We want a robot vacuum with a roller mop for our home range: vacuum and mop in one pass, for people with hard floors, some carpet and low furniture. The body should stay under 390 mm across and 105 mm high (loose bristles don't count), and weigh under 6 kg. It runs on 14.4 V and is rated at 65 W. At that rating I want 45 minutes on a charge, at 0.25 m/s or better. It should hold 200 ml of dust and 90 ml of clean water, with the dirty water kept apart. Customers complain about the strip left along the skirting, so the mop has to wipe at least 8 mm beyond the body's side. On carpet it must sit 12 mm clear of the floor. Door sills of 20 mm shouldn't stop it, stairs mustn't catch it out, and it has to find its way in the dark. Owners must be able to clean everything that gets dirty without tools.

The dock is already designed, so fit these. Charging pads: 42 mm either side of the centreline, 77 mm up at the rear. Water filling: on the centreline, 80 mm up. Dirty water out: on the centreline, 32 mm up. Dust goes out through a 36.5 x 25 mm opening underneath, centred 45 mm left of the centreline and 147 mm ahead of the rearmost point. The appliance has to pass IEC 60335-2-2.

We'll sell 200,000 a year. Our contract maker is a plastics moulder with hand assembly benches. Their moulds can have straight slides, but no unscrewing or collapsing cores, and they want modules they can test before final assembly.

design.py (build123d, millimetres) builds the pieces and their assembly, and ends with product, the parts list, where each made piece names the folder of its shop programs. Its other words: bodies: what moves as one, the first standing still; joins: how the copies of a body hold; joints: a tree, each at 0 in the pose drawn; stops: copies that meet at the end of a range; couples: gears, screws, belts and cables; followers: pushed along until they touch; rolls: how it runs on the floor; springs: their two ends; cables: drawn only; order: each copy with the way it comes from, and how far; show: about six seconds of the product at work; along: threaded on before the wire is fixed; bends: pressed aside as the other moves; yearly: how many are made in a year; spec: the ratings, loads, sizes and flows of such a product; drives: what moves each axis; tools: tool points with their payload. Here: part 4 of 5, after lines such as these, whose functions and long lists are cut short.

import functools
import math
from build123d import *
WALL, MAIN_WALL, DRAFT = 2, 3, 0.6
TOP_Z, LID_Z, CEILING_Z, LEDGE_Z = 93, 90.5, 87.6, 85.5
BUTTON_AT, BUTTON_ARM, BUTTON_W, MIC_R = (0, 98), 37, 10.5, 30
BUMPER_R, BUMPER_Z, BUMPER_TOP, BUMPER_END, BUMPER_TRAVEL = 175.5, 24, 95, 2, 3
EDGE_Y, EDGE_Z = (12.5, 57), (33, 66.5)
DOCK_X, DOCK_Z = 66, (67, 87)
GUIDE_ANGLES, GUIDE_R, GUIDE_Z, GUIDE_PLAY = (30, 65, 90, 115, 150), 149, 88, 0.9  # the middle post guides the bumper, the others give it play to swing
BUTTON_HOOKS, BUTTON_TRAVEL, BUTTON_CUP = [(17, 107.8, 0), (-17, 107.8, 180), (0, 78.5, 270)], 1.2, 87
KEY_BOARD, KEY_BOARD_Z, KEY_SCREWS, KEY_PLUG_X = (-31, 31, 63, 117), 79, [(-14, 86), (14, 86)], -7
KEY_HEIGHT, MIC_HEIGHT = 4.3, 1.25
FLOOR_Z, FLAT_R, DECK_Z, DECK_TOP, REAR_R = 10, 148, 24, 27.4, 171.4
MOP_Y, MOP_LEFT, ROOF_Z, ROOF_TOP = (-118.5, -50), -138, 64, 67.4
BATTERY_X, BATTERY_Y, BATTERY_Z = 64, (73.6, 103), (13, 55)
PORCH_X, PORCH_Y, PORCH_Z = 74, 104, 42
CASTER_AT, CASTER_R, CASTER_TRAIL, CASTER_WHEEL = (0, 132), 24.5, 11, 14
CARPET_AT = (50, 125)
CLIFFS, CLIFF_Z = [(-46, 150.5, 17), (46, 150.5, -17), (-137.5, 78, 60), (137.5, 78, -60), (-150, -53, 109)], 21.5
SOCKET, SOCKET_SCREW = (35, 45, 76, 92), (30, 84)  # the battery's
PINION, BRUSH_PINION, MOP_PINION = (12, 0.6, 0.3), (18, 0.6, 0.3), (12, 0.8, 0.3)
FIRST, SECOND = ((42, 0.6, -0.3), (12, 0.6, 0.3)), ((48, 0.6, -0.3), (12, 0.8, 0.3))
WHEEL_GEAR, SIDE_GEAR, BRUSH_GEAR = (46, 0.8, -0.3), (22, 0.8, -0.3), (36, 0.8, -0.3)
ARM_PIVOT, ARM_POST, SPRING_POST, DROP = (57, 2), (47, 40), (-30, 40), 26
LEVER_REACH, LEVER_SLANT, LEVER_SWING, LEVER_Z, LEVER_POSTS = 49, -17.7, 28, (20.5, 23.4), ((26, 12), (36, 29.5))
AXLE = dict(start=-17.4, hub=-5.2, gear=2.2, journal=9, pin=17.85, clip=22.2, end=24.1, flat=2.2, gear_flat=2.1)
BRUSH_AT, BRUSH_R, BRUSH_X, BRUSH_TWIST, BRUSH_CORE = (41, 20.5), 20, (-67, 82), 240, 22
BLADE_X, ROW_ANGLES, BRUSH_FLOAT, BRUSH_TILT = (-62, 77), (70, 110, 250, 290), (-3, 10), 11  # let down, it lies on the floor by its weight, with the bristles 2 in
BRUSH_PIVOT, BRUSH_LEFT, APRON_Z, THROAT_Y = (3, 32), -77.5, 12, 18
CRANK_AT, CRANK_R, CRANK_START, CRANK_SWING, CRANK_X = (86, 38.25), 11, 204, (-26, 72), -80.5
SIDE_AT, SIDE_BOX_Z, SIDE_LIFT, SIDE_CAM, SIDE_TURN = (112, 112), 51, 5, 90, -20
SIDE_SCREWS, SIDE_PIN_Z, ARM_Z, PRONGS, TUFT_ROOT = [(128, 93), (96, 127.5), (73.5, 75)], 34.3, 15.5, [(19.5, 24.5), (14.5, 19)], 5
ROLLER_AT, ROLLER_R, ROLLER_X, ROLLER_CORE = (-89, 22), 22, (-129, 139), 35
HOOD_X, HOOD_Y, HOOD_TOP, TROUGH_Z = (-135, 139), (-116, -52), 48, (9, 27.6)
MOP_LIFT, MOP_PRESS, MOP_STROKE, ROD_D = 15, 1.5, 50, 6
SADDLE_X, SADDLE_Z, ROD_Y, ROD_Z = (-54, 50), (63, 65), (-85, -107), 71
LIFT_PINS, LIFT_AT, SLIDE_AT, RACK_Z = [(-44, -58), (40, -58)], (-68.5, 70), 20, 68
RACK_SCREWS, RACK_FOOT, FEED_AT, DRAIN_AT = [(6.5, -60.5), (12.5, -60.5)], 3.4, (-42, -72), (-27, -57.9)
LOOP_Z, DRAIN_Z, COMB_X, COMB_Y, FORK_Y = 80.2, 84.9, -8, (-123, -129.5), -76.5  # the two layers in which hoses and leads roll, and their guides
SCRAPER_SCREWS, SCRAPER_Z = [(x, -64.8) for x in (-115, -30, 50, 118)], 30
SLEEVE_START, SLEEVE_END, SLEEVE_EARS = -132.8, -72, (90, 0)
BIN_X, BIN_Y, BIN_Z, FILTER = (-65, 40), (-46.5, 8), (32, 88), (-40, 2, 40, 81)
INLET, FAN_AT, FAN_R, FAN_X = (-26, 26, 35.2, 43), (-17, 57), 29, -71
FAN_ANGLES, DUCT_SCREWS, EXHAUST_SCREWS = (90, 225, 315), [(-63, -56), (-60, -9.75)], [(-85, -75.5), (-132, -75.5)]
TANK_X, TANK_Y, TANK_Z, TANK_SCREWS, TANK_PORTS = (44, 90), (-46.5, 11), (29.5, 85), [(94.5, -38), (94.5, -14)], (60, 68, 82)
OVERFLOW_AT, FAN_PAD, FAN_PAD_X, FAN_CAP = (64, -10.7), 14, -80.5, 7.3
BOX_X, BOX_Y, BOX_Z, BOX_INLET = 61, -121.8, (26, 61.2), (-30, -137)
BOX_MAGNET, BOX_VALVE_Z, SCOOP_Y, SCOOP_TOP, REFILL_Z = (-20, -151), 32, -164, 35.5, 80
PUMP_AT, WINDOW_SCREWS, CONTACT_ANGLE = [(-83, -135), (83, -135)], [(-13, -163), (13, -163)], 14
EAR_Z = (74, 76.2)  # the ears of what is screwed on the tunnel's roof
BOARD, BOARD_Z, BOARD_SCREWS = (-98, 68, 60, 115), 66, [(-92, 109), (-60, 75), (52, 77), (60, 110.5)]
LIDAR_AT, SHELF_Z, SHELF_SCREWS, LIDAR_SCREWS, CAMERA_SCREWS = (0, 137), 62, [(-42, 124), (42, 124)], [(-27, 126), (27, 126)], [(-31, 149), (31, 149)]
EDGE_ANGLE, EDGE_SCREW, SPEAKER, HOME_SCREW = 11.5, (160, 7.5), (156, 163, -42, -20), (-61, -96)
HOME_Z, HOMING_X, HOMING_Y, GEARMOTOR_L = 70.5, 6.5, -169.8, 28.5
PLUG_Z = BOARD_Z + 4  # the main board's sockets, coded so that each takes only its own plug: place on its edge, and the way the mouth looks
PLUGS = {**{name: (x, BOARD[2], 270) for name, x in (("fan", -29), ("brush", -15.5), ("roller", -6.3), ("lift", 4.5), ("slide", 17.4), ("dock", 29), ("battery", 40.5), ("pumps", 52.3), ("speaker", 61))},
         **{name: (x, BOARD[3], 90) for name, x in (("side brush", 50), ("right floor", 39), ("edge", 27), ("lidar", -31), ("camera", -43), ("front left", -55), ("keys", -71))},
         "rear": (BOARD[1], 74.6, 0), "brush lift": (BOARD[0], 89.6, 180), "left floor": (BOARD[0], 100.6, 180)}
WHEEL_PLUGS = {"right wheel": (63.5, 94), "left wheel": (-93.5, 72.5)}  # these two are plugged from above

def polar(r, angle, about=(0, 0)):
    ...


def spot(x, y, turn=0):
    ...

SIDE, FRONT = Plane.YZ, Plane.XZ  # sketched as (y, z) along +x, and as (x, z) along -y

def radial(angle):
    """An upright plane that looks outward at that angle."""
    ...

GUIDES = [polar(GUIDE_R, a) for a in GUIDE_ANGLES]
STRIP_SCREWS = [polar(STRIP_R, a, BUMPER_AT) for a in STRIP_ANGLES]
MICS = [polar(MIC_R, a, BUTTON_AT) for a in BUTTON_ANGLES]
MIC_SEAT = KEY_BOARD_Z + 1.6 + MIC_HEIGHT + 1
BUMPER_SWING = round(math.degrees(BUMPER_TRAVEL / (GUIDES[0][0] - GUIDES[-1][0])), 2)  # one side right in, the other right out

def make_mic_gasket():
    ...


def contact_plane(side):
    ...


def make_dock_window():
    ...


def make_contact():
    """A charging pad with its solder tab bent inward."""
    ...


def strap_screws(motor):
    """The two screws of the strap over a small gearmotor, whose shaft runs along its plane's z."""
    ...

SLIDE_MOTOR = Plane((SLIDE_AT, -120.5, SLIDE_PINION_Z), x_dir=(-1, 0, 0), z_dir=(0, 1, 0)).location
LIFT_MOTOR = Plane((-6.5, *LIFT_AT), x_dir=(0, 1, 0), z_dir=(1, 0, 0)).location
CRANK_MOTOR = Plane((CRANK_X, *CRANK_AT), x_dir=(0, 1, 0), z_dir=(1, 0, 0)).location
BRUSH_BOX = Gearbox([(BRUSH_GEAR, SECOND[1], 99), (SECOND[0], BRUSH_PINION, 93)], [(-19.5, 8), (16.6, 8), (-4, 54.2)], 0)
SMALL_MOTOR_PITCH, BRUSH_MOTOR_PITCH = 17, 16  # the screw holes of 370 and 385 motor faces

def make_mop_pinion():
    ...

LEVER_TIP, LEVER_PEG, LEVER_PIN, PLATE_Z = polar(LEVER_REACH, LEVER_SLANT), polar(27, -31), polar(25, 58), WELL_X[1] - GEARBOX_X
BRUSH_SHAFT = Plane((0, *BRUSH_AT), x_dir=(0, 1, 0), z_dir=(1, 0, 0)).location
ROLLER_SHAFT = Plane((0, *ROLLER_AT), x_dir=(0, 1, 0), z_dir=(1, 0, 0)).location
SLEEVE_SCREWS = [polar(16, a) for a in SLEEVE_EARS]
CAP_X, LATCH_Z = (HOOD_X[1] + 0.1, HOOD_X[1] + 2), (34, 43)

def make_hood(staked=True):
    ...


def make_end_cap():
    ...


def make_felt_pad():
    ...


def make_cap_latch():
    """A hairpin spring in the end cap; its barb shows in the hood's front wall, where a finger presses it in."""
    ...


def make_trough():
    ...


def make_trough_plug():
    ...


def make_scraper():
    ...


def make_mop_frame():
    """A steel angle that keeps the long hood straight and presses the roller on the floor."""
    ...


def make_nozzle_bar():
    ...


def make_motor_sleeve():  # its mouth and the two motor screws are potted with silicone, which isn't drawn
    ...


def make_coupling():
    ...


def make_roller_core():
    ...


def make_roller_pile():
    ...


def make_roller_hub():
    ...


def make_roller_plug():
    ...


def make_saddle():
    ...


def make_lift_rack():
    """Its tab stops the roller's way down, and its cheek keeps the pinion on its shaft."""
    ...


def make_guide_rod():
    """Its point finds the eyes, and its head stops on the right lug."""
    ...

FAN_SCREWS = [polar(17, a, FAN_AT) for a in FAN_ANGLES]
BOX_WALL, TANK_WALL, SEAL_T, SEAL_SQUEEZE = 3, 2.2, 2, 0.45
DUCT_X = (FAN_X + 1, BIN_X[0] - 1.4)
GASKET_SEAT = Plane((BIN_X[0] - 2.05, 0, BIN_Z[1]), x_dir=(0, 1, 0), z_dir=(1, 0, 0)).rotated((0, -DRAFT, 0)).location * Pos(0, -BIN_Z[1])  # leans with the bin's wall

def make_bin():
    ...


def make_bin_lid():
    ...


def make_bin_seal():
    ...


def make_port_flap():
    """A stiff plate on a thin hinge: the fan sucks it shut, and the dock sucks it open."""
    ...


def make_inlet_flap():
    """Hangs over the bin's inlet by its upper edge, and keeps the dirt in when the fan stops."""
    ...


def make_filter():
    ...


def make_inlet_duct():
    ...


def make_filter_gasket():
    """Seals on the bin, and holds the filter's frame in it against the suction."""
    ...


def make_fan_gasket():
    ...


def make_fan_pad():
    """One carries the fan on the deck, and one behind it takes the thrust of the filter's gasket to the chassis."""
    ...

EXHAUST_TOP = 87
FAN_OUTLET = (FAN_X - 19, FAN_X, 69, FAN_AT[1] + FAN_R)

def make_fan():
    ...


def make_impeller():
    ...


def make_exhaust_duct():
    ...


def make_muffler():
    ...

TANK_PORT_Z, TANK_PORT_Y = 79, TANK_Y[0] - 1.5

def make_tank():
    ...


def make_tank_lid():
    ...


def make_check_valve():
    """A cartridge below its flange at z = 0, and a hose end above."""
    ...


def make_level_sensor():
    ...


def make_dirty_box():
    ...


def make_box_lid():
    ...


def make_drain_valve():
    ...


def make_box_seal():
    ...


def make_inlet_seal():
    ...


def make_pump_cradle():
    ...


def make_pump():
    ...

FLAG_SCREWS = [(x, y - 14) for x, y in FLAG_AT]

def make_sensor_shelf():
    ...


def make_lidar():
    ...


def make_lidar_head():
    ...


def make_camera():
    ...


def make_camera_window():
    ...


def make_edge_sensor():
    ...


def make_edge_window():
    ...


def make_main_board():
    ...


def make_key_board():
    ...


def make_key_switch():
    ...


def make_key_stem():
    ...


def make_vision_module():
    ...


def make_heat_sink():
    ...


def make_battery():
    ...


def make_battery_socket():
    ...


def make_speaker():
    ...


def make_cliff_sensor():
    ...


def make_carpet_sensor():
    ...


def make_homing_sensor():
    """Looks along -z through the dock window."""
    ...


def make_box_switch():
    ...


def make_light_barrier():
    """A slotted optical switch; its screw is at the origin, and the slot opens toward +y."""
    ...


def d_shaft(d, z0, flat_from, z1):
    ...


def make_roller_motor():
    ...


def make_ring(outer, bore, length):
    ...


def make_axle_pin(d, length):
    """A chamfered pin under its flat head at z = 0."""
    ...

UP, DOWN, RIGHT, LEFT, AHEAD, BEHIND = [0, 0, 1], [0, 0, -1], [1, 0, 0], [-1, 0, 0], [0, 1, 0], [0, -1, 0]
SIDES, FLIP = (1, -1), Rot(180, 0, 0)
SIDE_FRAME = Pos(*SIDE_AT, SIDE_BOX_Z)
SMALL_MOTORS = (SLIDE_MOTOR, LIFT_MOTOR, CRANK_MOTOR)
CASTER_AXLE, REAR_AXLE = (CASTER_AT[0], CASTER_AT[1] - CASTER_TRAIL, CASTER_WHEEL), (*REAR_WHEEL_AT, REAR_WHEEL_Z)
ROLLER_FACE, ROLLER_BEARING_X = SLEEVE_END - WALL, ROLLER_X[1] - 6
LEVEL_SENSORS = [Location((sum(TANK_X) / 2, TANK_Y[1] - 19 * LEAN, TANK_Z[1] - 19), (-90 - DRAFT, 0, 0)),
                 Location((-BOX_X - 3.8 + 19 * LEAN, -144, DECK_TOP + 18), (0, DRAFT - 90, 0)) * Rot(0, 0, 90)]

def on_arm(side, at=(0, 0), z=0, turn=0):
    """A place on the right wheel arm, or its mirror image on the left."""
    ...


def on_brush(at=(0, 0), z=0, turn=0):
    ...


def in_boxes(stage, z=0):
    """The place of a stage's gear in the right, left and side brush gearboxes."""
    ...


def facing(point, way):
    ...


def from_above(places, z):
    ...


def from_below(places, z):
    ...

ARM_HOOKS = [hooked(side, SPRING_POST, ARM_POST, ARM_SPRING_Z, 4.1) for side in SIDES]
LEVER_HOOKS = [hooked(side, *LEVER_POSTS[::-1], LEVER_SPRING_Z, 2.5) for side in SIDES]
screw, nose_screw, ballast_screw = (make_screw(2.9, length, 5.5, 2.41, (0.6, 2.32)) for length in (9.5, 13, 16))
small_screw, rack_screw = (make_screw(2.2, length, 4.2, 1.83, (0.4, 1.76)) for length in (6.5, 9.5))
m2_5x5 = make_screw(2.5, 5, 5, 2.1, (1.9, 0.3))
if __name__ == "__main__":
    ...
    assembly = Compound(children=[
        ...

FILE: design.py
        *[place * small_screw for at in SMALL_MOTORS for place in from_above(strap_screws(at), at.position.Z + 6)],  # Strap screw
        *[at * make_mop_pinion() for at in SMALL_MOTORS[:2]],  # Mop pinion
        # mop
        make_saddle(),  # Saddle-1
        *[facing((0, y, ROD_Z), RIGHT) * make_guide_rod() for y in ROD_Y],  # Guide rod
        *[at * make_axle_pin(4, 45) for at in from_above(LIFT_PINS, 74)],  # Lift pin
        make_lift_rack(),  # Lift rack-1
        *[at * rack_screw for at in from_above(RACK_SCREWS, HOOD_TOP + RACK_FOOT)],  # Rack screw
        make_hood(),  # Hood-1
        make_mop_frame(),  # Mop frame-1

        make_nozzle_bar(),  # Nozzle bar-1
        Pos(0, 0, SCRAPER_Z) * make_scraper(),  # Scraper-1
        *[at * small_screw for at in from_below(SCRAPER_SCREWS, SCRAPER_Z)],  # Scraper screw
        make_trough(),  # Trough-1
        make_trough_plug(),  # Trough plug-1
        ROLLER_SHAFT * make_motor_sleeve(),  # Motor sleeve-1
        *[ROLLER_SHAFT * at * small_screw for at in from_below(SLEEVE_SCREWS, HOOD_X[0])],  # Sleeve screw
        ROLLER_SHAFT * Pos(0, 0, ROLLER_FACE) * make_roller_motor(),  # Roller motor-1
        ROLLER_SHAFT * d_shaft(4, ROLLER_FACE - 12, -68.5, -60),  # Roller shaft-1
        *[ROLLER_SHAFT * Pos(0, v, SLEEVE_END) * m2_5x5 for v in (-8.5, 8.5)],  # Roller motor screw
        ROLLER_SHAFT * Pos(0, 0, SLEEVE_END) * make_ring(8, 3.96, 2),  # Lip seal-1
        ROLLER_SHAFT * make_coupling(),  # Coupling-1
        ROLLER_SHAFT * make_roller_hub(),  # Roller hub-1
        ROLLER_SHAFT * make_roller_core(),  # Roller core-1
        ROLLER_SHAFT * Pos(0, 0, ROLLER_X[0] + 1.2) * make_ring(32.04, 30.04, 12),  # Roller bush-1
        ROLLER_SHAFT * make_roller_pile(),  # Roller pile-1
        ROLLER_SHAFT * make_roller_plug(),  # Roller plug-1
        make_end_cap(),  # End cap-1
        make_cap_latch(),  # Cap latch-1
        SIDE.offset(CAP_X[1]).location * make_felt_pad(),  # Felt pad-1
        # air
        make_bin(),  # Bin-1
        make_bin_lid(),  # Bin lid-1
        make_filter(),  # Filter-1
        make_bin_seal(),  # Bin seal-1
        Pos(0, 0, BIN_Z[0]) * make_port_flap(),  # Port flap-1
        Location((0, BIN_Y[1] - BOX_WALL - 0.56, BIN_Z[0] + BOX_WALL), (90 - DRAFT, 0, 0)) * make_inlet_flap(),  # Inlet flap-1
        make_inlet_duct(),  # Inlet duct-1
        GASKET_SEAT * make_filter_gasket(),  # Filter gasket-1
        SIDE.offset(FAN_X).location * make_fan_gasket(),  # Fan gasket-1
        make_fan(),  # Fan-1
        *[at * make_fan_pad() for at in (Pos(FAN_PAD_X, FAN_AT[0], DECK_TOP - 0.7), facing((FAN_OUTLET[0] - FAN_CAP, *FAN_AT), LEFT))],  # Fan pad
        facing((0, *FAN_AT), RIGHT) * make_impeller(),  # Impeller-1
        *[facing((DUCT_X[0] + 1.6, *at), RIGHT) * small_screw for at in FAN_SCREWS],  # Fan screw
        make_exhaust_duct(),  # Exhaust duct-1
        Pos(0, 0, EXHAUST_TOP - WALL - 3) * make_muffler(),  # Muffler-1
        *[at * screw for at in from_above(DUCT_SCREWS[1:], DECK_TOP + WALL) + from_above(DUCT_SCREWS[:1] + EXHAUST_SCREWS, EAR_Z[1])],  # Duct screw
        # water
        make_tank(),  # Tank-1
        make_tank_lid(),  # Tank lid-1
        *[facing((x, TANK_PORT_Y, TANK_PORT_Z), BEHIND) * make_check_valve() for x in TANK_PORTS],  # Check valve
        *[at * make_level_sensor() for at in LEVEL_SENSORS],  # Level sensor
        *[at * screw for at in from_above(TANK_SCREWS, TANK_Z[1])],  # Tank screw
        make_dirty_box(),  # Dirty box-1
        facing((0, SCOOP_Y - 0.25, BOX_VALVE_Z), BEHIND) * make_drain_valve(),  # Drain valve-1
        Pos(*BOX_MAGNET, ROOF_TOP) * make_box_switch(),  # Box switch-1
        make_box_lid(),  # Box lid-1
        make_box_seal(),  # Box seal-1
        Pos(*BOX_INLET, BOX_Z[1] + 1.8) * make_inlet_seal(),  # Inlet seal-1
        *[Pos(*at) * make_pump_cradle() for at in PUMP_AT],  # Pump cradle
        spot(*PUMP_AT[0], -90) * make_pump(),  # Drain pump-1
        Pos(*PUMP_AT[1]) * make_pump(),  # Air pump-1
        # electrics
        make_battery(),  # Battery-1
        make_battery_socket(),  # Battery socket-1
        Pos(*SOCKET_SCREW, BATTERY_Z[1] + 0.2 - WALL) * FLIP * small_screw,  # Socket screw-1
        Pos(0, 0, BOARD_Z) * make_main_board(),  # Main board-1
        Pos(0, 0, BOARD_Z + 1.6) * make_vision_module(),  # Vision module-1
        Pos(0, 0, BOARD_Z + 5.1) * make_heat_sink(),  # Heat sink-1
        *[at * screw for at in from_above(BOARD_SCREWS, BOARD_Z + 1.6)],  # Board screw
        Pos(0, 0, KEY_BOARD_Z) * make_key_board(),  # Key board-1
        Pos(*BUTTON_AT, KEY_BOARD_Z + 1.6) * make_key_switch(),  # Key switch-1
        Pos(*BUTTON_AT, KEY_BOARD_Z + 1.6) * make_key_stem(),  # Key stem-1
        *[at * small_screw for at in from_below(KEY_SCREWS, KEY_BOARD_Z)],  # Key screw
        *[at * make_mic_gasket() for at in from_below(MICS, MIC_SEAT)],  # Mic gasket
        make_dock_window(),  # Dock window-1
        *[facing((side * HOMING_X, HOMING_Y, REFILL_Z + 2), AHEAD) * make_homing_sensor() for side in SIDES],  # Homing sensor
        *[contact_plane(side).location * Location((0, sum(DOCK_Z) / 2, 0), 90 - 90 * side) * make_contact() for side in SIDES],  # Contact
        *[at * screw for at in from_above(WINDOW_SCREWS, EAR_Z[1])],  # Window screw
        make_sensor_shelf(),  # Sensor shelf-1
        *[at * screw for at in from_above(SHELF_SCREWS, PORCH_Z + WALL)],  # Shelf screw
        make_lidar(),  # Lidar-1
        Pos(*LIDAR_AT) * make_lidar_head(),  # Lidar head-1
        make_camera(),  # Camera-1
        make_camera_window(),  # Camera window-1
        make_edge_sensor(),  # Edge sensor-1
        radial(EDGE_ANGLE).offset(166.5).location * make_edge_window(),  # Edge window-1
        *[at * make_light_barrier() for at in [*from_above(FLAG_SCREWS, SHELF_Z), Location((*HOME_SCREW, HOME_Z), -90)]],  # Light barrier
        *[at * small_screw for at in from_above(LIDAR_SCREWS + CAMERA_SCREWS + FLAG_SCREWS, SHELF_Z + WALL)],  # Sensor screw
        *[at * small_screw for at in (Pos(*HOME_SCREW, HOME_Z + WALL), Pos(*EDGE_SCREW, EDGE_Z[0] + WALL))],  # Sensor screw
        *[Location((x, y, CLIFF_Z), turn) * make_cliff_sensor() for x, y, turn in CLIFFS],  # Cliff sensor
        Pos(*CARPET_AT, FLOOR_Z + 1.5) * make_carpet_sensor(),  # Carpet sensor-1
        make_speaker(),  # Speaker-1
    ])


# ---------------------------------------------------------------- product

def copies(name, *numbers):
    """Copy names: copies("Pin", 3) is Pin-1 to Pin-3, and copies("Pin", 4, 6) Pin-4 to Pin-6."""
    first, last = (1, *numbers)[-2:]
    return [f"{name}-{k}" for k in range(first, last + 1)]


def each(k, *names):
    return [f"{name}-{k}" for name in names]


def made(material, finish, *names, **words):
    return {name: {"folder": name.lower().replace(" ", "_"), "material": material, "finish": finish, **words} for name in names}


def bought(what, *names, **words):
    return {name: {"bought": what, **words} for name in names}


def unit(what, fixed, moving, grams, threads=()):
    return {fixed: {"bought": what, "finish": "zinc steel", "material": "steel", "grams": grams[0], "threads": list(threads)},
            moving: {"bought": what, "finish": "steel", "material": "steel", "grams": grams[1]}}


def tapped(d, pitch, depth, *places):
    return [{"male": False, "d": d, "pitch": pitch, "from": [x, y, 0], "to": [x, y, -depth]} for x, y in places]


def hinge(name, on, moves, at, axis, **words):
    return {"name": name, "type": "hinge", "on": on, "moves": moves, "at": list(at.position if isinstance(at, Location) else at), "axis": axis, **words}


def slide(name, on, moves, at, axis, span, **words):
    return {"name": name, "type": "slide", "on": on, "moves": moves, "at": list(at), "axis": axis, "range": span, **words}


def put(what, way=None, travel=90, **words):
    return {"put": [what] if isinstance(what, str) else what, **({"from": way, "travel": travel} if way else {}), **words}


def group(name, *steps):
    return {"group": name, "steps": list(steps)}


def overmoulded(name, insert, soft):
    return group(name, put(insert), put(soft, in_place="poured"))  # injected in a second mould


WHITE, BLACK, GREY, BLUE, SMOKE = "#e9eaec plastic", "#1b1b1d plastic", "#bfc1c3 plastic", "#1f5fc4 plastic", "#101114 plastic"
HANDS = {1: "Right", 2: "Left"}
PINION_TURN = 360 / (math.pi * MOP_PINION[0] * MOP_PINION[1])  # degrees a millimetre of rack
SMALL_FACE = tapped(3, 0.5, 4, (-SMALL_MOTOR_PITCH / 2, 0), (SMALL_MOTOR_PITCH / 2, 0))

pieces = {
    **made("PC-ABS", "#e8e6e5 plastic", "Lid"),
    **made("PC-ABS", WHITE, "Shell", "Crescent", "Dirty box", "Box lid", "Bumper", "Bumper tab"),
    **made("PC-ABS", "#c4c6c9 paint", "Button"),
    **made("PC-ABS V0", BLACK, "Chassis"),
    **made("PC-ABS", BLACK, "Bottom cover", "Rear cover", "Brush housing", "Brush guard", "Inlet duct", "Exhaust duct", "Long strip", "Short strip"),
    **made("ABS", BLACK, "Brush core", "Brush socket", "Brush stub"),
    **made("PA6-GF30", BLACK, "Right wheel housing", "Left wheel housing", set=True),
    **made("PA6-GF30", BLACK, "Right wheel case", "Right wheel lid", "Left wheel case", "Left wheel lid", "Side case", "Side lid", "Brush case", "Brush lid", "Caster fork"),
    **made("PA6-GF30", BLUE, "Right lever", "Left lever"),
    **made("acetal (POM)", "#f2f0e6 plastic", "First gear", "Second gear", "Wheel gear", "Side gear", "Brush gear", "Mop pinion", "Lift rack", "Crank"),
    **made("PBT-GF30", BLACK, "Coupling"),
    **made("acetal (POM)", BLACK, "Wheel hub", "Pulley", "Lever hub", "Caster wheel", "Rear wheel", "Box catch"),
    **made("zinc", "zinc", "Saddle"),
    **made("zinc", "black paint", "Sensor shelf"),
    **made("acetal (POM)", BLUE, "Side sleeve"),
    **made("PC-ABS", BLUE, "Cap latch"),
    **made("PA6", BLUE, "Side hub"),
    **made("TPU", "#8b8d90 rubber", "Tyre", "Lever wheel"),
    **made("TPU", "#1f5fc4 rubber", "Brush blade", "Trough plug"),
    **made("rubber EPDM", "black rubber", "Port flap", "Inlet flap", "Pump cradle", "Guard lip"),
    **made("TPE", "#8b8d90 rubber", "Bin seal", "Box seal"),
    **made("foam", "#303032 foam", "Boot", "Filter gasket", "Fan gasket", "Muffler", "Inlet seal", "Fan pad", "Mic gasket"),
    **made("felt", "#a9abad felt", "Felt pad", "Drag pad"),
    **made("PC-ABS", GREY, "Hood", set=True),
    **made("PC-ABS", GREY, "End cap", "Trough", "Nozzle bar", "Motor sleeve"),
    **made("ABS", GREY, "Roller core", "Roller hub", "Roller plug"),
    **made("PC", "clear", "Bin", "Bin lid", "Tank", "Tank lid"),
    **made("PC", SMOKE, "Dock window", "Camera window", "Edge window"),
    **made("alloy steel 42CrMo4", "steel", "Pinion", "Brush pinion"),
    **made("stainless steel 303", "stainless steel", "Spindle"),
    **made("stainless steel 303", "stainless steel", "Axle", threads=[{"male": False, "d": 3, "pitch": 0.5, "from": [0, 0, AXLE["start"]], "to": [0, 0, AXLE["start"] + 7.5]}]),
    **made("cold-heading steel C10C", "zinc steel", "Pivot pin", "Caster stem"),
    **made("galvanised steel DX51D", "zinc steel", "Motor strap"),
    **made("mild steel S235", "zinc steel", "Ballast", "Nose weight"),
    **made("stainless steel 304", "stainless steel", "Scraper", "Mop frame", "Guide rod"),
    **made("stainless spring steel 301", "stainless steel", "Leaf spring", flexible=True),
    **made("phosphor bronze", "nickel", "Contact"),
    **made("spring steel", "steel", "Arm spring", "Lever spring", "Button spring"),
    **made("aluminium 6063-T6", "aluminium", "Heat sink"),
    **made("FR4", "green", "Main board", "Key board"),
    **bought("TAPPING 2.9x9.5", *[f"{name} screw" for name in "Shell Cover Housing Side Duct Tank Board Window Shelf".split()]),
    **bought("TAPPING 2.2x6.5", *[f"{name} screw" for name in "Catch Corner Strip Guide Leaf Lid Ear Strap Scraper Sleeve Fan Key Sensor Lever Socket".split()]),
    **bought("TAPPING 2.2x9.5", "Rack screw"),
    **bought("TAPPING 2.9x13", "Nose screw"),
    **bought("TAPPING 2.9x16", "Ballast screw"),
    # the machine screws come with a patch of thread lock, and the roller's screws and bearing are stainless
    **bought("ISO7045 M3x5", "Motor screw"),
    **bought("ISO7045 M3x8", "Hub screw"),
    **bought("ISO7045 M2.5x5", "Brush motor screw", "Roller motor screw"),
    **bought("ISO7089 M3", "Lever washer"),
    **bought("large washer 2.4 x 10 x 0.5", "Guide washer", finish="zinc steel", material="steel", grams=0.3),
    **bought("DIN6799 3.2", "Axle clip"),
    **bought("DIN6799 4", "Spindle clip"),
    **bought("MAGNET 6x3", "Magnet"),
    **{name: {"bought": f"ISO2338 {size}"} for name, size in (("First pin", "2x14"), ("Second pin", "3x16"), ("Cross pin", "2x10"))},
    **bought("coiled spring pin 1.5 x 10", "Pulley pin", finish="steel", material="spring steel", grams=0.1),
    **{name: {"bought": f"hardened stainless pin {size}, knurled at one end", "finish": "stainless steel", "material": "stainless steel", "grams": grams}  # drawn smooth
       for name, size, grams in (("Caster axle", "3 x 26 with head", 1.5), ("Rear axle", "2 x 20 with head", 0.5), ("Brush pivot", "3 x 8", 0.4), ("Lift pin", "4 x 45 with head", 4.6))},
    **bought("BEARING 686", "Wheel bearing outer", "Wheel bearing inner"),
    **bought("BEARING 688", "Gear bearing outer", "Gear bearing inner"),
    **bought("BEARING 685", "End bearing outer", "End bearing inner"),
    **unit("DC motor 370, 12 V 5 W, 4200 rpm at 10 mN m, with Hall encoder", "Wheel motor", "Wheel rotor", (55, 1), SMALL_FACE),
    **unit("DC motor 310, 12 V 1 W, 5100 rpm at 1.6 mN m", "Side motor", "Side rotor", (23, 0.6), SMALL_FACE),
    **unit("DC motor 385, 14.4 V 10 W, 10400 rpm at 9 mN m", "Brush motor", "Brush rotor", (73, 1.6), tapped(2.5, 0.45, 4, (-BRUSH_MOTOR_PITCH / 2, 0), (BRUSH_MOTOR_PITCH / 2, 0))),
    **unit("planetary gear motor 24 mm 35:1, 14.4 V 7 W, 200 rpm", "Roller motor", "Roller shaft", (116, 2.4), tapped(2.5, 0.45, 4.5, (0, -8.5), (0, 8.5))),
    **unit("gear motor N20 298:1, 12 V 1 W, 60 rpm, with Hall encoder", "Gearmotor", "Gearmotor shaft", (12, 0.8)),
    **bought("suction fan with brushless motor and driver, 14.4 V 50 W", "Fan", finish=BLACK, material="PBT-GF30", grams=170),
    **bought("suction fan with brushless motor and driver, 14.4 V 50 W", "Impeller", finish="aluminium", material="aluminium", grams=20),
    **bought("dToF lidar 5 V 1 W with scanning motor", "Lidar", finish=BLACK, material="PC", grams=35),
    **bought("dToF lidar 5 V 1 W with scanning motor", "Lidar head", finish=SMOKE, material="PC", grams=12),
    **bought("colour camera with structured light and fill light, 5 V 1.5 W", "Camera", finish=BLACK, material="PC", grams=30),
    **bought("vision processor and Wi-Fi module 5 V 3 W", "Vision module", finish="nickel", material="steel", grams=8),
    **bought("3D edge sensor 5 V 0.5 W", "Edge sensor", finish=BLACK, material="PC", grams=10),
    **bought("infrared cliff sensor 3.3 V", "Cliff sensor", finish=SMOKE, material="PC", grams=2),
    **bought("ultrasonic carpet sensor 300 kHz 5 V", "Carpet sensor", finish=BLACK, material="aluminium", grams=3),
    **bought("slotted optical switch 3.3 V", "Light barrier", finish=BLACK, material="PC", grams=1),
    **bought("infrared dock receiver with emitter, 3.3 V", "Homing sensor", finish=SMOKE, material="PC", grams=0.3),
    **bought("capacitive level strip 3.3 V, I2C", "Level sensor", finish="green", material="FR4", grams=1),
    **bought("Hall switch 3.3 V", "Box switch", finish=BLACK, material="PBT-GF30", grams=0.3),
    **bought("lever microswitch 30 V 0.1 A", "Drop switch", finish=BLACK, material="PBT-GF30", grams=1),
    **bought("long-travel tactile switch 6 x 6, 12 V 50 mA", "Key switch", "Key stem", finish=BLACK, material="PBT-GF30", grams=0.1),
    **bought("boxed speaker 8 ohm 2 W", "Speaker", finish=BLACK, material="ABS", grams=16),
    **bought("lithium-ion pack 14.4 V 4000 mAh 58 Wh with protection board and thermistor", "Battery", finish="#2a2c30 plastic", material="PC", grams=400),
    **bought("diaphragm air pump 12 V 2 W", "Air pump", finish=BLACK, material="PBT-GF30", grams=40),
    **bought("diaphragm drain pump 12 V 2 W", "Drain pump", finish=BLACK, material="PBT-GF30", grams=40),
    **bought("pleated washable filter M6", "Filter", finish="white", material="paper", grams=14),
    **bought("nylon pile sleeve 35 x 44 x 268", "Roller pile", finish="#a4a5a7 fabric", material="fabric", grams=45),
    **bought("antistatic nylon bristle strip with dovetail back", "Bristle row", finish="#2e2f33 plastic", material="nylon", grams=2),
    **bought("nylon bristle tuft, set 3 past the floor", "Tuft", finish="#55565a plastic", material="nylon", grams=0.4, flexible=True),
    **bought("toothed belt GT2 178 x 3", "Belt", finish="black rubber", material="rubber CR", grams=0.8),
    **bought("cartridge check valve 4 with 3.2 barb, opens at 3 kPa", "Check valve", finish="white", material="PP", grams=0.1),
    **bought("sprung cartridge valve 5 x 7, opens at 10 kPa", "Drain valve", finish=BLACK, material="PP", grams=0.2),
    **bought("polymer plain bearing 30 x 32 x 12", "Roller bush", finish=BLACK, material="acetal (POM)", grams=1.7),
    **bought("three-blade battery socket 15 A", "Battery socket", finish=BLACK, material="PBT-GF30", grams=5),
    **bought("shaft seal 4 x 8 x 2 NBR", "Lip seal", finish="black rubber", material="rubber NBR", grams=0.2),
}


def gear_train(name, on, out, k, places, axis, teeth):
    """The hinges and meshes of a three-stage gearbox whose last wheel is the copy out, on the joint name."""
    stages = [f"{name} {stage}" for stage in ("second gear", "first gear", "rotor")]
    wheels = [out, *each(k, "Second gear", "First gear", "Pinion")]
    ratios = (-teeth / SECOND[1][0], -SECOND[0][0] / FIRST[1][0], -FIRST[0][0] / PINION[0])
    return ([hinge(stage, on, stage, at, axis) for stage, at in zip(stages, places)],
            [{"follows": stage, "drive": before, "ratio": ratio, "between": [a, b]} for stage, before, ratio, a, b in zip(stages, [name, *stages], ratios, wheels[1:], wheels)])


def gearbox_steps(k, motor, wheel, lid, way, back):
    """Fills a gear case from its open side."""
    return [put(motor, back), put(copies("Motor screw", 2 * k - 1, 2 * k), way), put(each(k, "First pin", "Second pin"), way), put(wheel, way),
            *[put(copy, way) for copy in each(k, "Second gear", "First gear", "Pinion")], put(lid, way), put(copies("Lid screw", 3 * k - 2, 3 * k), way)]


bodies, joins, joints, stops, couples, springs, drives, modules = {"frame": ["Chassis-1"]}, [], [], [], [], [], [], []

for k, side in enumerate(SIDES, 1):
    hand, out, back = HANDS[k].lower(), [side, 0, 0], [-side, 0, 0]
    housing, case, lid, lever = (f"{HANDS[k]} {name}-1" for name in ("wheel housing", "wheel case", "wheel lid", "lever"))
    arm, wheel = f"{hand} arm", f"{hand} wheel"
    bodies |= {arm: [case, lid, *each(k, "Wheel bearing outer", "Wheel motor", "First pin", "Second pin"), *copies("Motor screw", 2 * k - 1, 2 * k), *copies("Lid screw", 3 * k - 2, 3 * k)],
               wheel: each(k, "Axle", "Wheel bearing inner", "Wheel gear", "Wheel hub", "Tyre", "Hub screw", "Pulley pin", "Pulley", "Axle clip"),
               f"{wheel} second gear": each(k, "Second gear"), f"{wheel} first gear": each(k, "First gear"), f"{wheel} rotor": each(k, "Wheel rotor", "Pinion"),
               f"{hand} lever": [lever, *each(k, "Lever washer", "Lever screw", "Belt")], f"{hand} lever wheel": each(k, "Lever hub", "Lever wheel")}
    joins += [[*pair, "press"] for pair in ([f"Pivot pin-{k}", housing], [f"Wheel bearing outer-{k}", case], [f"First pin-{k}", case], [f"Second pin-{k}", case],
                                            *[each(k, name, "Axle") for name in ("Wheel bearing inner", "Wheel gear", "Wheel hub", "Pulley pin", "Pulley")])]
    joins += [[*each(k, "Tyre", "Wheel hub"), "overmould"], [*each(k, "Lever wheel", "Lever hub"), "overmould"], [*each(k, "Axle clip", "Axle"), "snap"],
              [housing, f"Drop switch-{k}", "stake"], [*each(k, "Pinion", "Wheel rotor"), "glue"]]  # a flat drives each pinion, and retaining compound keeps it on
    train = gear_train(wheel, arm, f"Wheel gear-{k}", k, [in_boxes(stage)[k - 1] for stage in (1, 2, 3)], LEFT, WHEEL_GEAR[0])
    joints += [hinge(f"{hand} suspension", "frame", arm, on_arm(side, ARM_PIVOT), RIGHT, range=[0, DROP], lifted=True),
               hinge(wheel, arm, wheel, on_arm(side), LEFT), *train[0],
               hinge(f"{hand} lever", arm, f"{hand} lever", on_arm(side), LEFT, range=[0, LEVER_SWING], lifted=True),
               hinge(f"{hand} lever wheel", f"{hand} lever", f"{hand} lever wheel", on_arm(side, LEVER_TIP), LEFT)]
    stops += [{"joint": f"{hand} suspension", "at": at, "between": [case, housing]} for at in (0, DROP)]
    stops += [{"joint": f"{hand} lever", "at": at, "between": [lever, lid]} for at in (0, LEVER_SWING)]
    couples += [*train[1], {"follows": f"{hand} lever wheel", "drive": wheel, "between": each(k, "Lever hub", "Pulley"), "belt": f"Belt-{k}"}]
    springs += [{"copy": f"Arm spring-{k}", "from": ["frame", ARM_HOOKS[k - 1][1]], "to": [arm, ARM_HOOKS[k - 1][2]]},
                {"copy": f"Lever spring-{k}", "from": [arm, LEVER_HOOKS[k - 1][1]], "to": [f"{hand} lever", LEVER_HOOKS[k - 1][2]]}]
    drives += [{"joint": wheel, "by": each(k, "Wheel motor", "Wheel rotor"), "rated": 0.4, "peak": 1.2, "speed": 468}]
    modules += [overmoulded(f"{hand} tyre", *each(k, "Wheel hub", "Tyre")), overmoulded(f"{hand} lever wheel", *each(k, "Lever hub", "Lever wheel")),
                group(f"{hand} climber", put(lever), put(f"Belt-{k}", back), *[put(copy, back) for copy in (f"@{hand} lever wheel", *each(k, "Lever washer", "Lever screw"))]),
                group(f"{hand} bracket", put(housing), put(f"Drop switch-{k}", back)),
                group(f"{hand} module", put(case), put(each(k, "Wheel bearing outer", "Wheel bearing inner"), back), put(f"Axle-{k}", out),
                      *gearbox_steps(k, each(k, "Wheel motor", "Wheel rotor"), f"Wheel gear-{k}", lid, out, back),
                      put(f"@{hand} tyre", back), put(f"Hub screw-{k}", back), put(f"Pulley pin-{k}", UP), put(f"Pulley-{k}", out), put(f"Lever spring-{k}", out), put(f"@{hand} climber", out),
                      put(f"Axle clip-{k}", BEHIND), put(f"Arm spring-{k}", out), put(f"@{hand} bracket", out), put(f"Pivot pin-{k}", back))]

bodies |= {
    "bumper": ["Bumper-1", "Long strip-1", "Short strip-1", *copies("Bumper tab", 2), *copies("Strip screw", len(STRIP_SCREWS))],
    "button": ["Button-1"], "key": ["Key stem-1"],
    "caster": each(1, "Caster fork", "Caster stem", "Caster axle"), "caster wheel": ["Caster wheel-1"], "rear wheel": ["Rear wheel-1"],
    "side spindle": each(1, "Spindle", "Spindle clip", "Side gear", "Cross pin"), "side brush": ["Side sleeve-1", "Side hub-1", *copies("Tuft", 2)],
    "side spindle second gear": ["Second gear-3"], "side spindle first gear": ["First gear-3"], "side spindle rotor": ["Side rotor-1", "Pinion-3"],
    "brush housing": [*each(1, "Brush housing", "Brush guard", "Guard lip", "Boot", "Brush case", "Brush lid", "Brush motor", "Gear bearing outer", "End bearing outer"), "Second pin-4",
                      *copies("Brush pivot", 2), *copies("Brush motor screw", 2), *copies("Ear screw", 2), *copies("Lid screw", 10, 12)],
    "main brush": [*each(1, "Brush gear", "Gear bearing inner", "End bearing inner", "Brush core", "Brush socket", "Brush stub", "Brush blade"), *copies("Bristle row", 4)],
    "brush gear": ["Second gear-4"], "brush rotor": ["Brush rotor-1", "Brush pinion-1"], "crank": ["Crank-1", "Gearmotor shaft-3"],
    "saddle": ["Saddle-1", "Gearmotor-2", "Motor strap-2", *copies("Strap screw", 3, 4), *copies("Lift pin", 2)],
    "slide pinion": ["Mop pinion-1", "Gearmotor shaft-1"], "lift pinion": ["Mop pinion-2", "Gearmotor shaft-2"],
    "carriage": [*each(1, "Hood", "Mop frame", "Lift rack", "Nozzle bar", "Scraper", "Trough", "Trough plug", "Motor sleeve", "Roller motor", "Lip seal", "End cap", "Cap latch", "Felt pad"), "End bearing inner-2",
                 *copies("Rack screw", 2), *copies("Scraper screw", 4), *copies("Magnet", 8, 11), *copies("Sleeve screw", 2), *copies("Roller motor screw", 2)],
    "roller": [*each(1, "Roller shaft", "Coupling", "Roller hub", "Roller core", "Roller bush", "Roller pile", "Roller plug"), "End bearing outer-2"],
    "impeller": ["Impeller-1"], "lidar head": ["Lidar head-1"],
}

for how, pairs in {
    "press": [("Caster stem-1", "Caster fork-1"), ("Caster axle-1", "Caster fork-1"), ("Rear axle-1", "Rear cover-1"), *[(copy, "Tank-1") for copy in copies("Check valve", 3)],
              ("Drain valve-1", "Dirty box-1"), ("Roller bush-1", "Roller core-1"), *[(copy, "Brush blade-1") for copy in copies("Bristle row", 4)],
              *[(copy, "Chassis-1") for copy in (*copies("Cliff sensor", len(CLIFFS)), "Carpet sensor-1")],
              ("First pin-3", "Side case-1"), ("Second pin-3", "Side case-1"), ("Side gear-1", "Spindle-1"), ("Cross pin-1", "Spindle-1"),
              ("Second pin-4", "Brush case-1"), ("Gear bearing outer-1", "Brush case-1"), ("Gear bearing inner-1", "Brush gear-1"), ("End bearing inner-1", "Brush stub-1"),
              ("Crank-1", "Gearmotor shaft-3"), ("Coupling-1", "Roller shaft-1"), ("Lip seal-1", "Motor sleeve-1"), ("End bearing outer-2", "Roller plug-1"), ("End bearing inner-2", "End cap-1"),
              ("Bin seal-1", "Bin-1"), ("Box seal-1", "Dirty box-1"), ("Filter-1", "Bin-1"), ("Drain pump-1", "Pump cradle-1"), ("Air pump-1", "Pump cradle-2"),
              *[(f"{name}-{k}", seat) for k in (1, 2) for name, seat in (("Brush pivot", "Brush housing-1"), ("Lift pin", "Saddle-1"),
                                                                          ("Pump cradle", "Chassis-1"), ("Mop pinion", f"Gearmotor shaft-{k}"))]],
    "glue": [("Port flap-1", "Bin-1"), ("Inlet flap-1", "Bin-1"),  # each along one edge only, about which the air swings it
             ("Pinion-3", "Side rotor-1"), ("Brush pinion-1", "Brush rotor-1"), ("Cap latch-1", "End cap-1"), ("Speaker-1", "Chassis-1"), ("Drag pad-1", "Chassis-1"),
             ("Boot-1", "Brush housing-1"), ("Felt pad-1", "End cap-1"), ("Filter gasket-1", "Inlet duct-1"), ("Muffler-1", "Exhaust duct-1"), ("Inlet seal-1", "Box lid-1"),
             ("Heat sink-1", "Vision module-1"), ("Camera window-1", "Camera-1"), ("Edge window-1", "Edge sensor-1"), *[(copy, "Dock window-1") for copy in (*copies("Contact", 2), *copies("Homing sensor", 2))],
             ("Guard lip-1", "Brush guard-1"), ("Fan pad-2", "Fan-1"), ("Level sensor-1", "Tank-1"), ("Magnet-7", "Box lid-1"), *[(copy, "Trough-1") for copy in copies("Magnet", 8, 9)], *[(copy, "Hood-1") for copy in copies("Magnet", 10, 11)], *[(copy, "Chassis-1") for copy in ("Fan pad-1", "Level sensor-2", "Box switch-1")],
             *[(copy, "Long strip-1") for copy in copies("Bumper tab", 2)], *[(copy, "Shell-1") for copy in copies("Mic gasket", 3)],
             *[(copy, "Side hub-1") for copy in copies("Tuft", 2)], *[(copy, "Chassis-1") for copy in copies("Guide rod", 2)], *[(copy, "Shell-1") for copy in copies("Magnet", 3)], *[(copy, "Lid-1") for copy in copies("Magnet", 4, 6)],
             *[(copy, "Roller core-1") for copy in each(1, "Roller hub", "Roller plug", "Roller pile")],
             *[(copy, "Brush core-1") for copy in ("Brush socket-1", "Brush stub-1")]],
    "weld": [("Tank lid-1", "Tank-1"), ("Nozzle bar-1", "Hood-1")],  # ultrasonic, drawn with the energy directors melted
    "overmould": [("Bin seal-1", "Bin lid-1"), ("Box seal-1", "Box lid-1"), ("Brush blade-1", "Brush core-1")],
    # lid, bin, box, brush guard, brushes, roller and trough come out by hand; they are listed as held, with no joint of their own
    "snap": [("Spindle clip-1", "Spindle-1"), ("Trough plug-1", "Trough-1"), ("Side hub-1", "Side sleeve-1"), ("Crescent-1", "Shell-1"), ("Button-1", "Shell-1"), ("Brush guard-1", "Brush housing-1"), ("Cap latch-1", "Hood-1"), ("Dirty box-1", "Box catch-1")],
    "solder": [("Vision module-1", "Main board-1"), ("Key switch-1", "Key board-1")],
    "stake": [("Hood-1", "Mop frame-1")],
    "magnet": [(f"Magnet-{k + more}", f"Magnet-{k}") for k, more in ((1, 3), (2, 3), (3, 3), (8, 2), (9, 2))],
    "rests": [("Bin-1", "Chassis-1")],
}.items():
    joins += [[*pair, how] for pair in pairs]

side_train = gear_train("side spindle", "frame", "Side gear-1", 3, [in_boxes(stage)[2] for stage in (1, 2, 3)], UP, SIDE_GEAR[0])

joints += [
    {"name": "bumper", "type": "turn-slide", "on": "frame", "moves": "bumper", "at": [0, GUIDE_R, GUIDE_Z], "axis": BEHIND, "about": UP,
     "range": {"slide": [0, BUMPER_TRAVEL], "turn": [-BUMPER_SWING, BUMPER_SWING]}, "after": {"bumper.slide": BUMPER_TRAVEL / 2}},
    slide("button", "frame", "button", (*BUTTON_AT, TOP_Z), DOWN, [0, BUTTON_TRAVEL]),
    slide("key", "frame", "key", (*BUTTON_AT, KEY_BOARD_Z + KEY_HEIGHT), DOWN, [0, BUTTON_TRAVEL]),
    hinge("caster swivel", "frame", "caster", (*CASTER_AT, PORCH_Z), UP),
    hinge("caster wheel", "caster", "caster wheel", CASTER_AXLE, LEFT),
    hinge("rear wheel", "frame", "rear wheel", REAR_AXLE, LEFT),
    hinge("side spindle", "frame", "side spindle", SIDE_FRAME, UP), *side_train[0],
    {"name": "side cam", "type": "turn-slide", "on": "side spindle", "moves": "side brush", "at": [*SIDE_AT, SIDE_PIN_Z], "axis": UP, "range": {"turn": [0, SIDE_CAM], "slide": [0, SIDE_LIFT + 0.1]}, "holds_by": ["Side sleeve-1", "Drag pad-1"]},
    hinge("brush lift", "frame", "crank", CRANK_MOTOR, LEFT, range=list(CRANK_SWING)),
    hinge("brush float", "frame", "brush housing", (0, *BRUSH_PIVOT), RIGHT, range=list(BRUSH_FLOAT)),
    hinge("main brush", "brush housing", "main brush", BRUSH_SHAFT, LEFT),
    hinge("brush gear", "brush housing", "brush gear", on_brush(BRUSH_BOX.centres[1]), LEFT),
    hinge("brush rotor", "brush housing", "brush rotor", on_brush(BRUSH_BOX.motor), LEFT),
    slide("mop slide", "frame", "saddle", (0, ROD_Y[0], ROD_Z), RIGHT, [0, MOP_STROKE]),
    hinge("slide pinion", "frame", "slide pinion", SLIDE_MOTOR, BEHIND),
    slide("mop lift", "saddle", "carriage", (*LIFT_PINS[0], HOOD_TOP), UP, [-MOP_PRESS, MOP_LIFT]),
    hinge("lift pinion", "saddle", "lift pinion", LIFT_MOTOR, RIGHT),
    hinge("roller", "carriage", "roller", ROLLER_SHAFT, RIGHT),
    hinge("fan", "frame", "impeller", (FAN_X, *FAN_AT), RIGHT),
    hinge("lidar", "frame", "lidar head", (*LIDAR_AT, SHELF_Z), UP),
]
stops += [{"joint": joint, "at": at, "between": each(1, *pair)} for joint, ends, *pair in (
    ("bumper.slide", (0, BUMPER_TRAVEL), "Bumper", "Shell"), ("brush lift", CRANK_SWING[:1], "Crank", "Chassis"), ("button", (0, BUTTON_TRAVEL), "Button", "Shell"), ("side cam.turn", (0, SIDE_CAM), "Side sleeve", "Cross pin"),
    ("mop slide", (0, MOP_STROKE), "Saddle", "Chassis"), ("mop lift", [-MOP_PRESS], "Lift rack", "Saddle"), ("mop lift", [MOP_LIFT], "Hood", "Saddle")) for at in ends]
couples += [
    *side_train[1],
    {"follows": "brush gear", "drive": "main brush", "ratio": -BRUSH_GEAR[0] / SECOND[1][0], "between": ["Second gear-4", "Brush gear-1"]},
    {"follows": "brush rotor", "drive": "brush gear", "ratio": -SECOND[0][0] / BRUSH_PINION[0], "between": ["Brush pinion-1", "Second gear-4"]},
    {"follows": "slide pinion", "drive": "mop slide", "ratio": PINION_TURN, "between": ["Mop pinion-1", "Saddle-1"]},
    {"follows": "lift pinion", "drive": "mop lift", "ratio": PINION_TURN, "between": ["Mop pinion-2", "Lift rack-1"]},
]
springs += [{"copy": "Button spring-1", "from": ["frame", [*BUTTON_AT, BUTTON_CUP]], "to": ["button", [*BUTTON_AT, LID_Z + BUTTON_TRAVEL]]}]
drives += [
    {"joint": "side spindle", "by": ["Side motor-1", "Side rotor-1"], "rated": 0.03, "peak": 0.1, "speed": 1200},
    {"joint": "main brush", "by": ["Brush motor-1", "Brush rotor-1"], "rated": 0.06, "peak": 0.25, "speed": 7800},
    {"joint": "brush lift", "by": ["Gearmotor-3", "Gearmotor shaft-3"], "rated": 0.1, "peak": 0.3, "speed": 360},
    {"joint": "mop slide", "by": ["Gearmotor-1", "Gearmotor shaft-1"], "rated": 18, "peak": 55, "speed": 30},
    {"joint": "mop lift", "by": ["Gearmotor-2", "Gearmotor shaft-2"], "rated": 18, "peak": 55, "speed": 30},
    {"joint": "roller", "by": ["Roller motor-1", "Roller shaft-1"], "rated": 0.25, "peak": 0.8, "speed": 1200},
    {"joint": "fan", "by": ["Fan-1", "Impeller-1"], "rated": 0.004, "peak": 0.008, "speed": 540000},
    {"joint": "lidar", "by": ["Lidar-1", "Lidar head-1"], "rated": 0.001, "peak": 0.003, "speed": 2160},
]

order = [
    # modules built on the bench
    *modules,
    group("caster", put("Caster fork-1"), put("Caster wheel-1", DOWN), put("Caster axle-1", RIGHT)),
    group("side shaft", put("Spindle-1"), put("Cross pin-1", [*polar(1, SIDE_TURN), 0]), put("Side sleeve-1", UP)),
    group("side drive", put("Side case-1"), put("@side shaft", DOWN), put("Spindle clip-1", path=[[*polar(7, 195), 0], [0, 0, 40]]), *gearbox_steps(3, ["Side motor-1", "Side rotor-1"], "Side gear-1", "Side lid-1", UP, DOWN)),
    group("side brush", put("Side hub-1"), *[put(copy, [*polar(1, SIDE_TURN), 0], 10) for copy in copies("Tuft", 2)[::-1]]),
    group("brush drive", put("Brush case-1"), put(["Gear bearing outer-1", "Gear bearing inner-1"], RIGHT), put(["Brush motor-1", "Brush rotor-1"], RIGHT), put(copies("Brush motor screw", 2), LEFT),
          *[put(copy, LEFT) for copy in ("Second pin-4", "Brush gear-1", "Second gear-4", "Brush pinion-1", "Brush lid-1")], put(copies("Lid screw", 10, 12), LEFT)),
    overmoulded("brush body", "Brush core-1", "Brush blade-1"),
    group("brush", put("@brush body"), put(copies("Bristle row", 4), LEFT, 160, lead=360 * (BRUSH_X[1] - BRUSH_X[0]) / BRUSH_TWIST, at=[0, *BRUSH_AT]), put("Brush socket-1", LEFT), put("Brush stub-1", RIGHT),
          put(["End bearing outer-1", "End bearing inner-1"], RIGHT)),
    group("guard", put("Brush guard-1"), put("Guard lip-1", UP)),
    group("brush module", put("Brush housing-1"), put("Boot-1", BEHIND), put("@brush drive", LEFT), put(copies("Ear screw", 2), LEFT),
          put("@brush", turn={"at": [BRUSH_X[0] - 1.5, *BRUSH_AT], "axis": AHEAD, "angle": BRUSH_TILT}, path=[[6.8, 0, 0], [0, 0, -60]]),
          put("@guard", turn={"at": [0, 66.9, APRON_Z], "axis": RIGHT, "angle": 5}, path=[[0, -1.3, 0], [0, 0, -40]])),
    *[group(f"gearmotor {k}", put(each(k, "Gearmotor", "Gearmotor shaft")), put(copy, way)) for k, copy, way in ((1, "Mop pinion-1", AHEAD), (2, "Mop pinion-2", RIGHT), (3, "Crank-1", RIGHT))],
    group("roller drive", put("Motor sleeve-1"), put(["Roller motor-1", "Roller shaft-1"], LEFT), put(copies("Roller motor screw", 2), RIGHT), put("Lip seal-1", RIGHT), put("Coupling-1", RIGHT)),
    group("trough", put("Trough-1"), put(copies("Magnet", 8, 9), UP)),
    group("carriage", put("Hood-1"), put("Mop frame-1", DOWN), put("Nozzle bar-1", DOWN), put("Scraper-1", DOWN), put(copies("Scraper screw", 4), DOWN), put(copies("Magnet", 10, 11), DOWN), put("@trough", DOWN),
          put("Trough plug-1", DOWN), put("@roller drive", DOWN), put(copies("Sleeve screw", 2), LEFT)),
    group("cap", put("End cap-1"), put("Cap latch-1", LEFT), put("Felt pad-1", RIGHT)),
    group("roller", put("Roller core-1"), put("Roller hub-1", LEFT), put("Roller bush-1", LEFT), put("Roller pile-1", RIGHT, 280), put("Roller plug-1", RIGHT), put(["End bearing outer-2", "End bearing inner-2"], RIGHT), put("@cap", RIGHT)),
    group("fan", put(["Fan-1", "Impeller-1"]), put("Fan gasket-1", RIGHT), put("Inlet duct-1", RIGHT), put(copies("Fan screw", 3), RIGHT), put("Filter gasket-1", RIGHT), put("Fan pad-2", LEFT)),
    group("exhaust", put("Exhaust duct-1"), put("Muffler-1", DOWN)),
    group("tank", put("Tank-1"), put(copies("Check valve", 3), BEHIND), put("Tank lid-1", UP), put("Level sensor-1", AHEAD)),
    overmoulded("bin lid", "Bin lid-1", "Bin seal-1"), overmoulded("box lid", "Box lid-1", "Box seal-1"),
    group("bin", put("Bin-1"), put("Filter-1", LEFT), put("Port flap-1", DOWN), put("Inlet flap-1", UP), put("@bin lid", UP)),
    group("box", put("Dirty box-1"), put("Drain valve-1", BEHIND), put("@box lid", UP), put(["Inlet seal-1", "Magnet-7"], UP)),
    group("camera", put("Camera-1"), put("Camera window-1", AHEAD)),
    group("edge sensor", put("Edge sensor-1"), put("Edge window-1", RIGHT)),
    group("dock window", put("Dock window-1"), *[put(f"Contact-{k}", list(contact_plane(side).z_dir)) for k, side in enumerate(SIDES, 1)], put(copies("Homing sensor", 2), AHEAD)),
    group("strip", put("Long strip-1"), put(copies("Bumper tab", 2), DOWN)),
    group("rear", put("Rear cover-1"), put("Rear wheel-1", UP), put("Rear axle-1", LEFT), put("Box catch-1", UP), put(copies("Catch screw", 2), DOWN)),
    group("keys", put("Key board-1"), put(["Key switch-1", "Key stem-1"], UP)),
    group("shell", put("Shell-1"), put([*copies("Magnet", 3), "Button spring-1"], UP), put("Button-1", UP), put(copies("Mic gasket", 3), DOWN), put("@keys", DOWN), put(copies("Key screw", 2), DOWN)),
    group("board", put("Main board-1"), put("Vision module-1", UP), put("Heat sink-1", UP)),
    group("lid", put("Lid-1"), put(copies("Magnet", 4, 6), DOWN)),
    # the chassis, from its floor up
    put("Chassis-1"), put(["Ballast-1", "Nose weight-1", "Battery socket-1"], DOWN), put("Ballast-2", DOWN), put([*copies("Ballast screw", 2), *copies("Nose screw", 2), "Socket screw-1"], DOWN),
    put([*copies("Cliff sensor", len(CLIFFS)), "Carpet sensor-1"], DOWN),  # their leads go up through the deck now, and wait for the board
    put("@caster", DOWN), put("Caster stem-1", UP), put(["Drag pad-1", "Fan pad-1", "Box switch-1"], UP), put("Level sensor-2", path=[[-2, 0, 0], [0, 0, 70]]),
    put("@gearmotor 3", UP), put("Motor strap-3", UP), put(copies("Strap screw", 5, 6), UP),
    put("@brush module", UP), put("Brush pivot-1", RIGHT, 20), put("Brush pivot-2", LEFT, 20),
    put(["@right module", "@left module"], UP), put(copies("Housing screw", 6), UP),
    put("Saddle-1", UP), put(copies("Guide rod", 2), RIGHT, 200), put(copies("Lift pin", 2), UP), put(["@gearmotor 1", "@gearmotor 2"], UP), put(copies("Motor strap", 2), UP), put(copies("Strap screw", 4), UP),
    put("@carriage", DOWN), put("Lift rack-1", path=[[7, 0, 0], [0, 0, 60]]), put(copies("Rack screw", 2), UP),
    put("@tank", UP), put(copies("Tank screw", 2), UP), put(copies("Pump cradle", 2), UP), put(["Air pump-1", "Drain pump-1"], UP),
    put("@fan", UP), put("@exhaust", UP), put(copies("Duct screw", 4), UP), put("Speaker-1", UP), put("@side drive", UP), put(copies("Side screw", 3), UP),
    put("Leaf spring-1", AHEAD), put(copies("Leaf screw", 2), AHEAD), put("Sensor shelf-1", UP), put(copies("Shelf screw", 2), UP),
    put(["Lidar-1", "Lidar head-1"], UP), put(["@camera", "@edge sensor", *copies("Light barrier", 3)], UP), put(copies("Sensor screw", 8), UP),
    put("@dock window", UP), put(copies("Window screw", 2), UP), put("@board", UP), put(copies("Board screw", 4), UP),
    # covers
    put("@shell", UP), put(copies("Shell screw", 6), UP), put("Crescent-1", UP),
    put("Bumper-1", UP), put(copies("Guide washer", len(GUIDES)), UP), put(copies("Guide screw", len(GUIDES)), UP), put(["@strip", "Short strip-1"], DOWN), put(copies("Strip screw", len(STRIP_SCREWS)), DOWN),
    put("Battery-1", DOWN), put(["Bottom cover-1", "@rear"], DOWN), put([*copies("Cover screw", 10), *copies("Corner screw", 2)], DOWN),
    # what the owner takes out and puts back
    put("@side brush", DOWN), put("@roller", RIGHT, 320), put("@box", BEHIND), put("@bin", UP), put("@lid", UP),
]


def lead(d, finish, *way):
    """A cable or hose along straight runs with round bends. A name in the way is the body that holds the points after it."""
    body, corners, through = "frame", [], []
    for item in way:
        if isinstance(item, str):
            body = item
        else:
            corners.append((body, Vector(item)))
    runs = [b - a for (_, a), (_, b) in zip(corners, corners[1:])]
    for (body, at), before, after in zip(corners, runs[:1] + runs, runs + runs[-1:]):
        reach = 3 * d * math.tan(math.radians(before.get_angle(after)) / 2)
        for along, run in ((-reach, before), (reach, after))[reach < 0.1:]:
            through.append([body, [round(v, 1) for v in at + run.normalized() * along], [round(v, 3) for v in run.normalized()]])
    return {"d": d, "finish": finish, "through": through}


def twin(d, *way, starts=((), ())):
    """A red and a black core of d, side by side; each may start on a way of its own."""
    aside = lambda k: [item if isinstance(item, str) else tuple(v + k * d for v in item) for item in way]
    return [lead(d, RED, *starts[0], *aside(0.35)), lead(d, WIRE, *starts[1], *aside(-0.35))]


def plug(name, out=12, aside=0):
    """The first two points of a lead: in its plug, and straight out of it."""
    x, y, angle = PLUGS[name]
    return [(*polar(r, angle, polar(aside, angle + 90, (x, y))), PLUG_Z) for r in (0, out)]


def upright(name, along, z):
    """The first two points of a lead that rises from a wheel's plug."""
    x, y = WHEEL_PLUGS[name]
    return [(x, y + along, BOARD_Z + 2), (x, y + along, z)]


def drop_pins(name):
    """From the signal pin and the ground pin of a wheel's plug."""
    return upright(name, 7.5, 81), upright(name, -2.5, 79)


def over_wheel(lane):
    """Up under the ceiling and back over the right wheel housing, each lead in its own lane."""
    x, y = 104 + LANE * lane, 15 + LANE * lane
    return [(93, y, CABLE_Z), (x + 6, y, CABLE_Z), (x + 6, -25, CABLE_Z)]


def rearward(name, lane, aside=0):
    start, way = plug(name, aside=aside)[0], over_wheel(lane)
    return [start, (start[0], way[0][1], PLUG_Z), *way]


def past_mop(lane, column, level):
    """Down into a stack that runs round the end of the mop's stroke, under the hoses."""
    x, y, z = 111 + 3.2 * column, -120 - 3.2 * column, ROOF_TOP + 1.3 + 2.4 * level
    above = over_wheel(lane)[-1][0]
    return [(above, -48, CABLE_Z), (above, -70, z), (x, -88, z), (x, y, z), (72, y, z)]


def astern(lane, column, level):
    """On along the roof of the box's bay, behind the slide's motor."""
    way = past_mop(lane, column, level)
    x, (y, z) = 54.5 + 3.2 * column, way[-1][1:]
    return [*way, (x, y, z), (x, STERN_Y[column], z)]


def loop(y0, y1, x, z):
    """The corners of a U that rolls along x."""
    return [(x, y0, z), (x, y1, z)]


CABLE_Z, LANE, STERN_Y, WIRE, RED, HOSE = 85.5, 2.8, (-155.5, -158.3), "black rubber", "red rubber", "#e8ecee rubber"
VALVE_TIPS = [(x, TANK_PORT_Y - 6.5, TANK_PORT_Z) for x in TANK_PORTS]

# Rails. VBAT: 14.4 V from the pack by its plug, a 10 A fuse and the gauge's shunt, 4.5 A rated and 9 A at the peak. The dock's charger (8 A at most, 16.8 V) reaches it through two 50 A transistors,
# which the controller opens when the gauge or the thermistor says so, and through a 150 ohm trickle that wakes a pack whose protection has cut off.
# +5V: 3 A step-down from the pack or the dock, for vision module, lidar, camera, edge and carpet sensors and amplifier. The key or the dock starts it, and the controller switches it off when idle or low.
# +3V3: 0.8 A from +5V, for controller, gauge, encoders, cliff, level and homing sensors and switches.
# Eight 3.6 A H-bridges on VBAT, each limited and read by its shunt; the controller stops one that stays at its limit for 0.3 s. Wheels 2.2 A (3 A plugs, with Hall encoder and drop switch), main brush 3 A (10 A plug),
# roller 2 A (3 A plug), and side brush, brush lift, mop slide and mop lift 0.5 A each (1 A plugs). The last three have Hall encoders; the slide homes on its light barrier, and the lifts on their lower stops at a third of their force.
# The fan (3.5 A, 10 A plug) has its own driver and takes VBAT and a speed signal; each pump (0.3 A) has a low-side switch and a diode. The drain pump runs only with the box in and not full, and the refill ends at the tank's level sensor.
# There is no brake and no emergency stop: the button, bumper, cliff and drop signals make the controller short or free all windings.
cables = [
    *twin(2.1, (39, SOCKET[2], 61), (39, 66, 61), (39, 54, 55), (39, 42, 55), (39, 42, PLUG_Z), plug("battery", aside=-1.5)[0]),
    lead(0.8, WIRE, (43.5, SOCKET[2], 61), (43.5, 66, 61), (43.5, 54, 55), (43.5, 42, 55), *plug("battery", 18, 3)[::-1]),  # thermistor
    lead(3.6, WIRE, *plug("fan"), (-29, 30, 84), (-29, 15, 84), (-94, 15, 84), (-94, -17, 84), (-94, -17, 73)),
    *twin(1.5, *plug("brush", 19), "brush housing", (-30, 41, 66), (-39.5, 41, 66)),
    lead(2, WIRE, *plug("brush lift", 17), (-115.2, CRANK_AT[0], CRANK_AT[1] + 2), (CRANK_X - GEARMOTOR_L, CRANK_AT[0], CRANK_AT[1] + 2)),
    *twin(0.9, *plug("side brush", 6), (66, 121, 73), (80, 102, 73), (112, 80, 73), (112, 80, 31), (98, 81, 31), (98, 81, 37)),
    # each wheel's lead lies in a bow under the ceiling, which draws straight as the arm drops
    lead(2.8, WIRE, *upright("right wheel", -5, CABLE_Z), (66, 42, CABLE_Z), "right arm", (98.6, 47, CABLE_Z), (98.6, 47, 70)),
    lead(2.8, WIRE, *upright("left wheel", -5, CABLE_Z), (-73, 65, CABLE_Z), (-73, 47, CABLE_Z), "left arm", (-98.6, 47, CABLE_Z), (-98.6, 47, 70)),
    *twin(0.8, (82, 86, 77), (104, 70, 77), (97, 62, 77), (104, 55, 77), (112, 32, 78), (120, -20, 78), (138.4, -20, 78), (138.4, -20, 69), starts=drop_pins("right wheel")),
    *twin(0.8, (-98, 76, 81), (-104, 74, 80), (-99.6, 68, 78), (-99.6, 56, 78), (-104, 38, 78), (-112, 30, 78), (-120, -20, 78), (-138.4, -20, 78), (-138.4, -20, 69), starts=drop_pins("left wheel")),
    # to the mop. Its leads and its feed hose roll in nested loops in one layer, and the drain hose in the layer above; each loop takes up half the stroke, and is drawn with its bend on one body
    *twin(1.1, *rearward("roller", 0), *past_mop(0, 0, 3), (48, -120, 75.9), (32, -121.7, LOOP_Z), (-14, -121.7, LOOP_Z), (-28, -113.5, LOOP_Z), *loop(-113.5, -102.4, -58, LOOP_Z),
          "saddle", (-18, -102.4, LOOP_Z), "carriage", (-19, -100, 50), (-32, -100, 43), (-40, -108, 41), (-124, -108, 41), (-131, -102, 35), (-131, -94, 27)),
    lead(2, WIRE, *rearward("lift", 1), *past_mop(1, 1, 3), (48, -123.2, 75.9), (32, -124.3, LOOP_Z), (-15, -124.3, LOOP_Z), (-29, -116.5, LOOP_Z), *loop(-116.5, -99.5, -61.5, LOOP_Z),
         "saddle", (-34.6, -99.5, LOOP_Z), (-34.6, LIFT_AT[0], LOOP_Z + 1.4), (-34, LIFT_AT[0], LIFT_AT[1] + 5)),
    lead(2, WIRE, *rearward("slide", 2), *astern(2, 0, 2), (SLIDE_AT, STERN_Y[0], 73.5), (SLIDE_AT, -120.5 - GEARMOTOR_L, 73.5)),
    lead(1.2, WIRE, (SLIDE_AT + 6, STERN_Y[0], 73.5), (-58, STERN_Y[0], 75.5), (-67, -125, 75.5), (-67, HOME_SCREW[1], 75.5), (HOME_SCREW[0] + 3, HOME_SCREW[1], 75.5)),
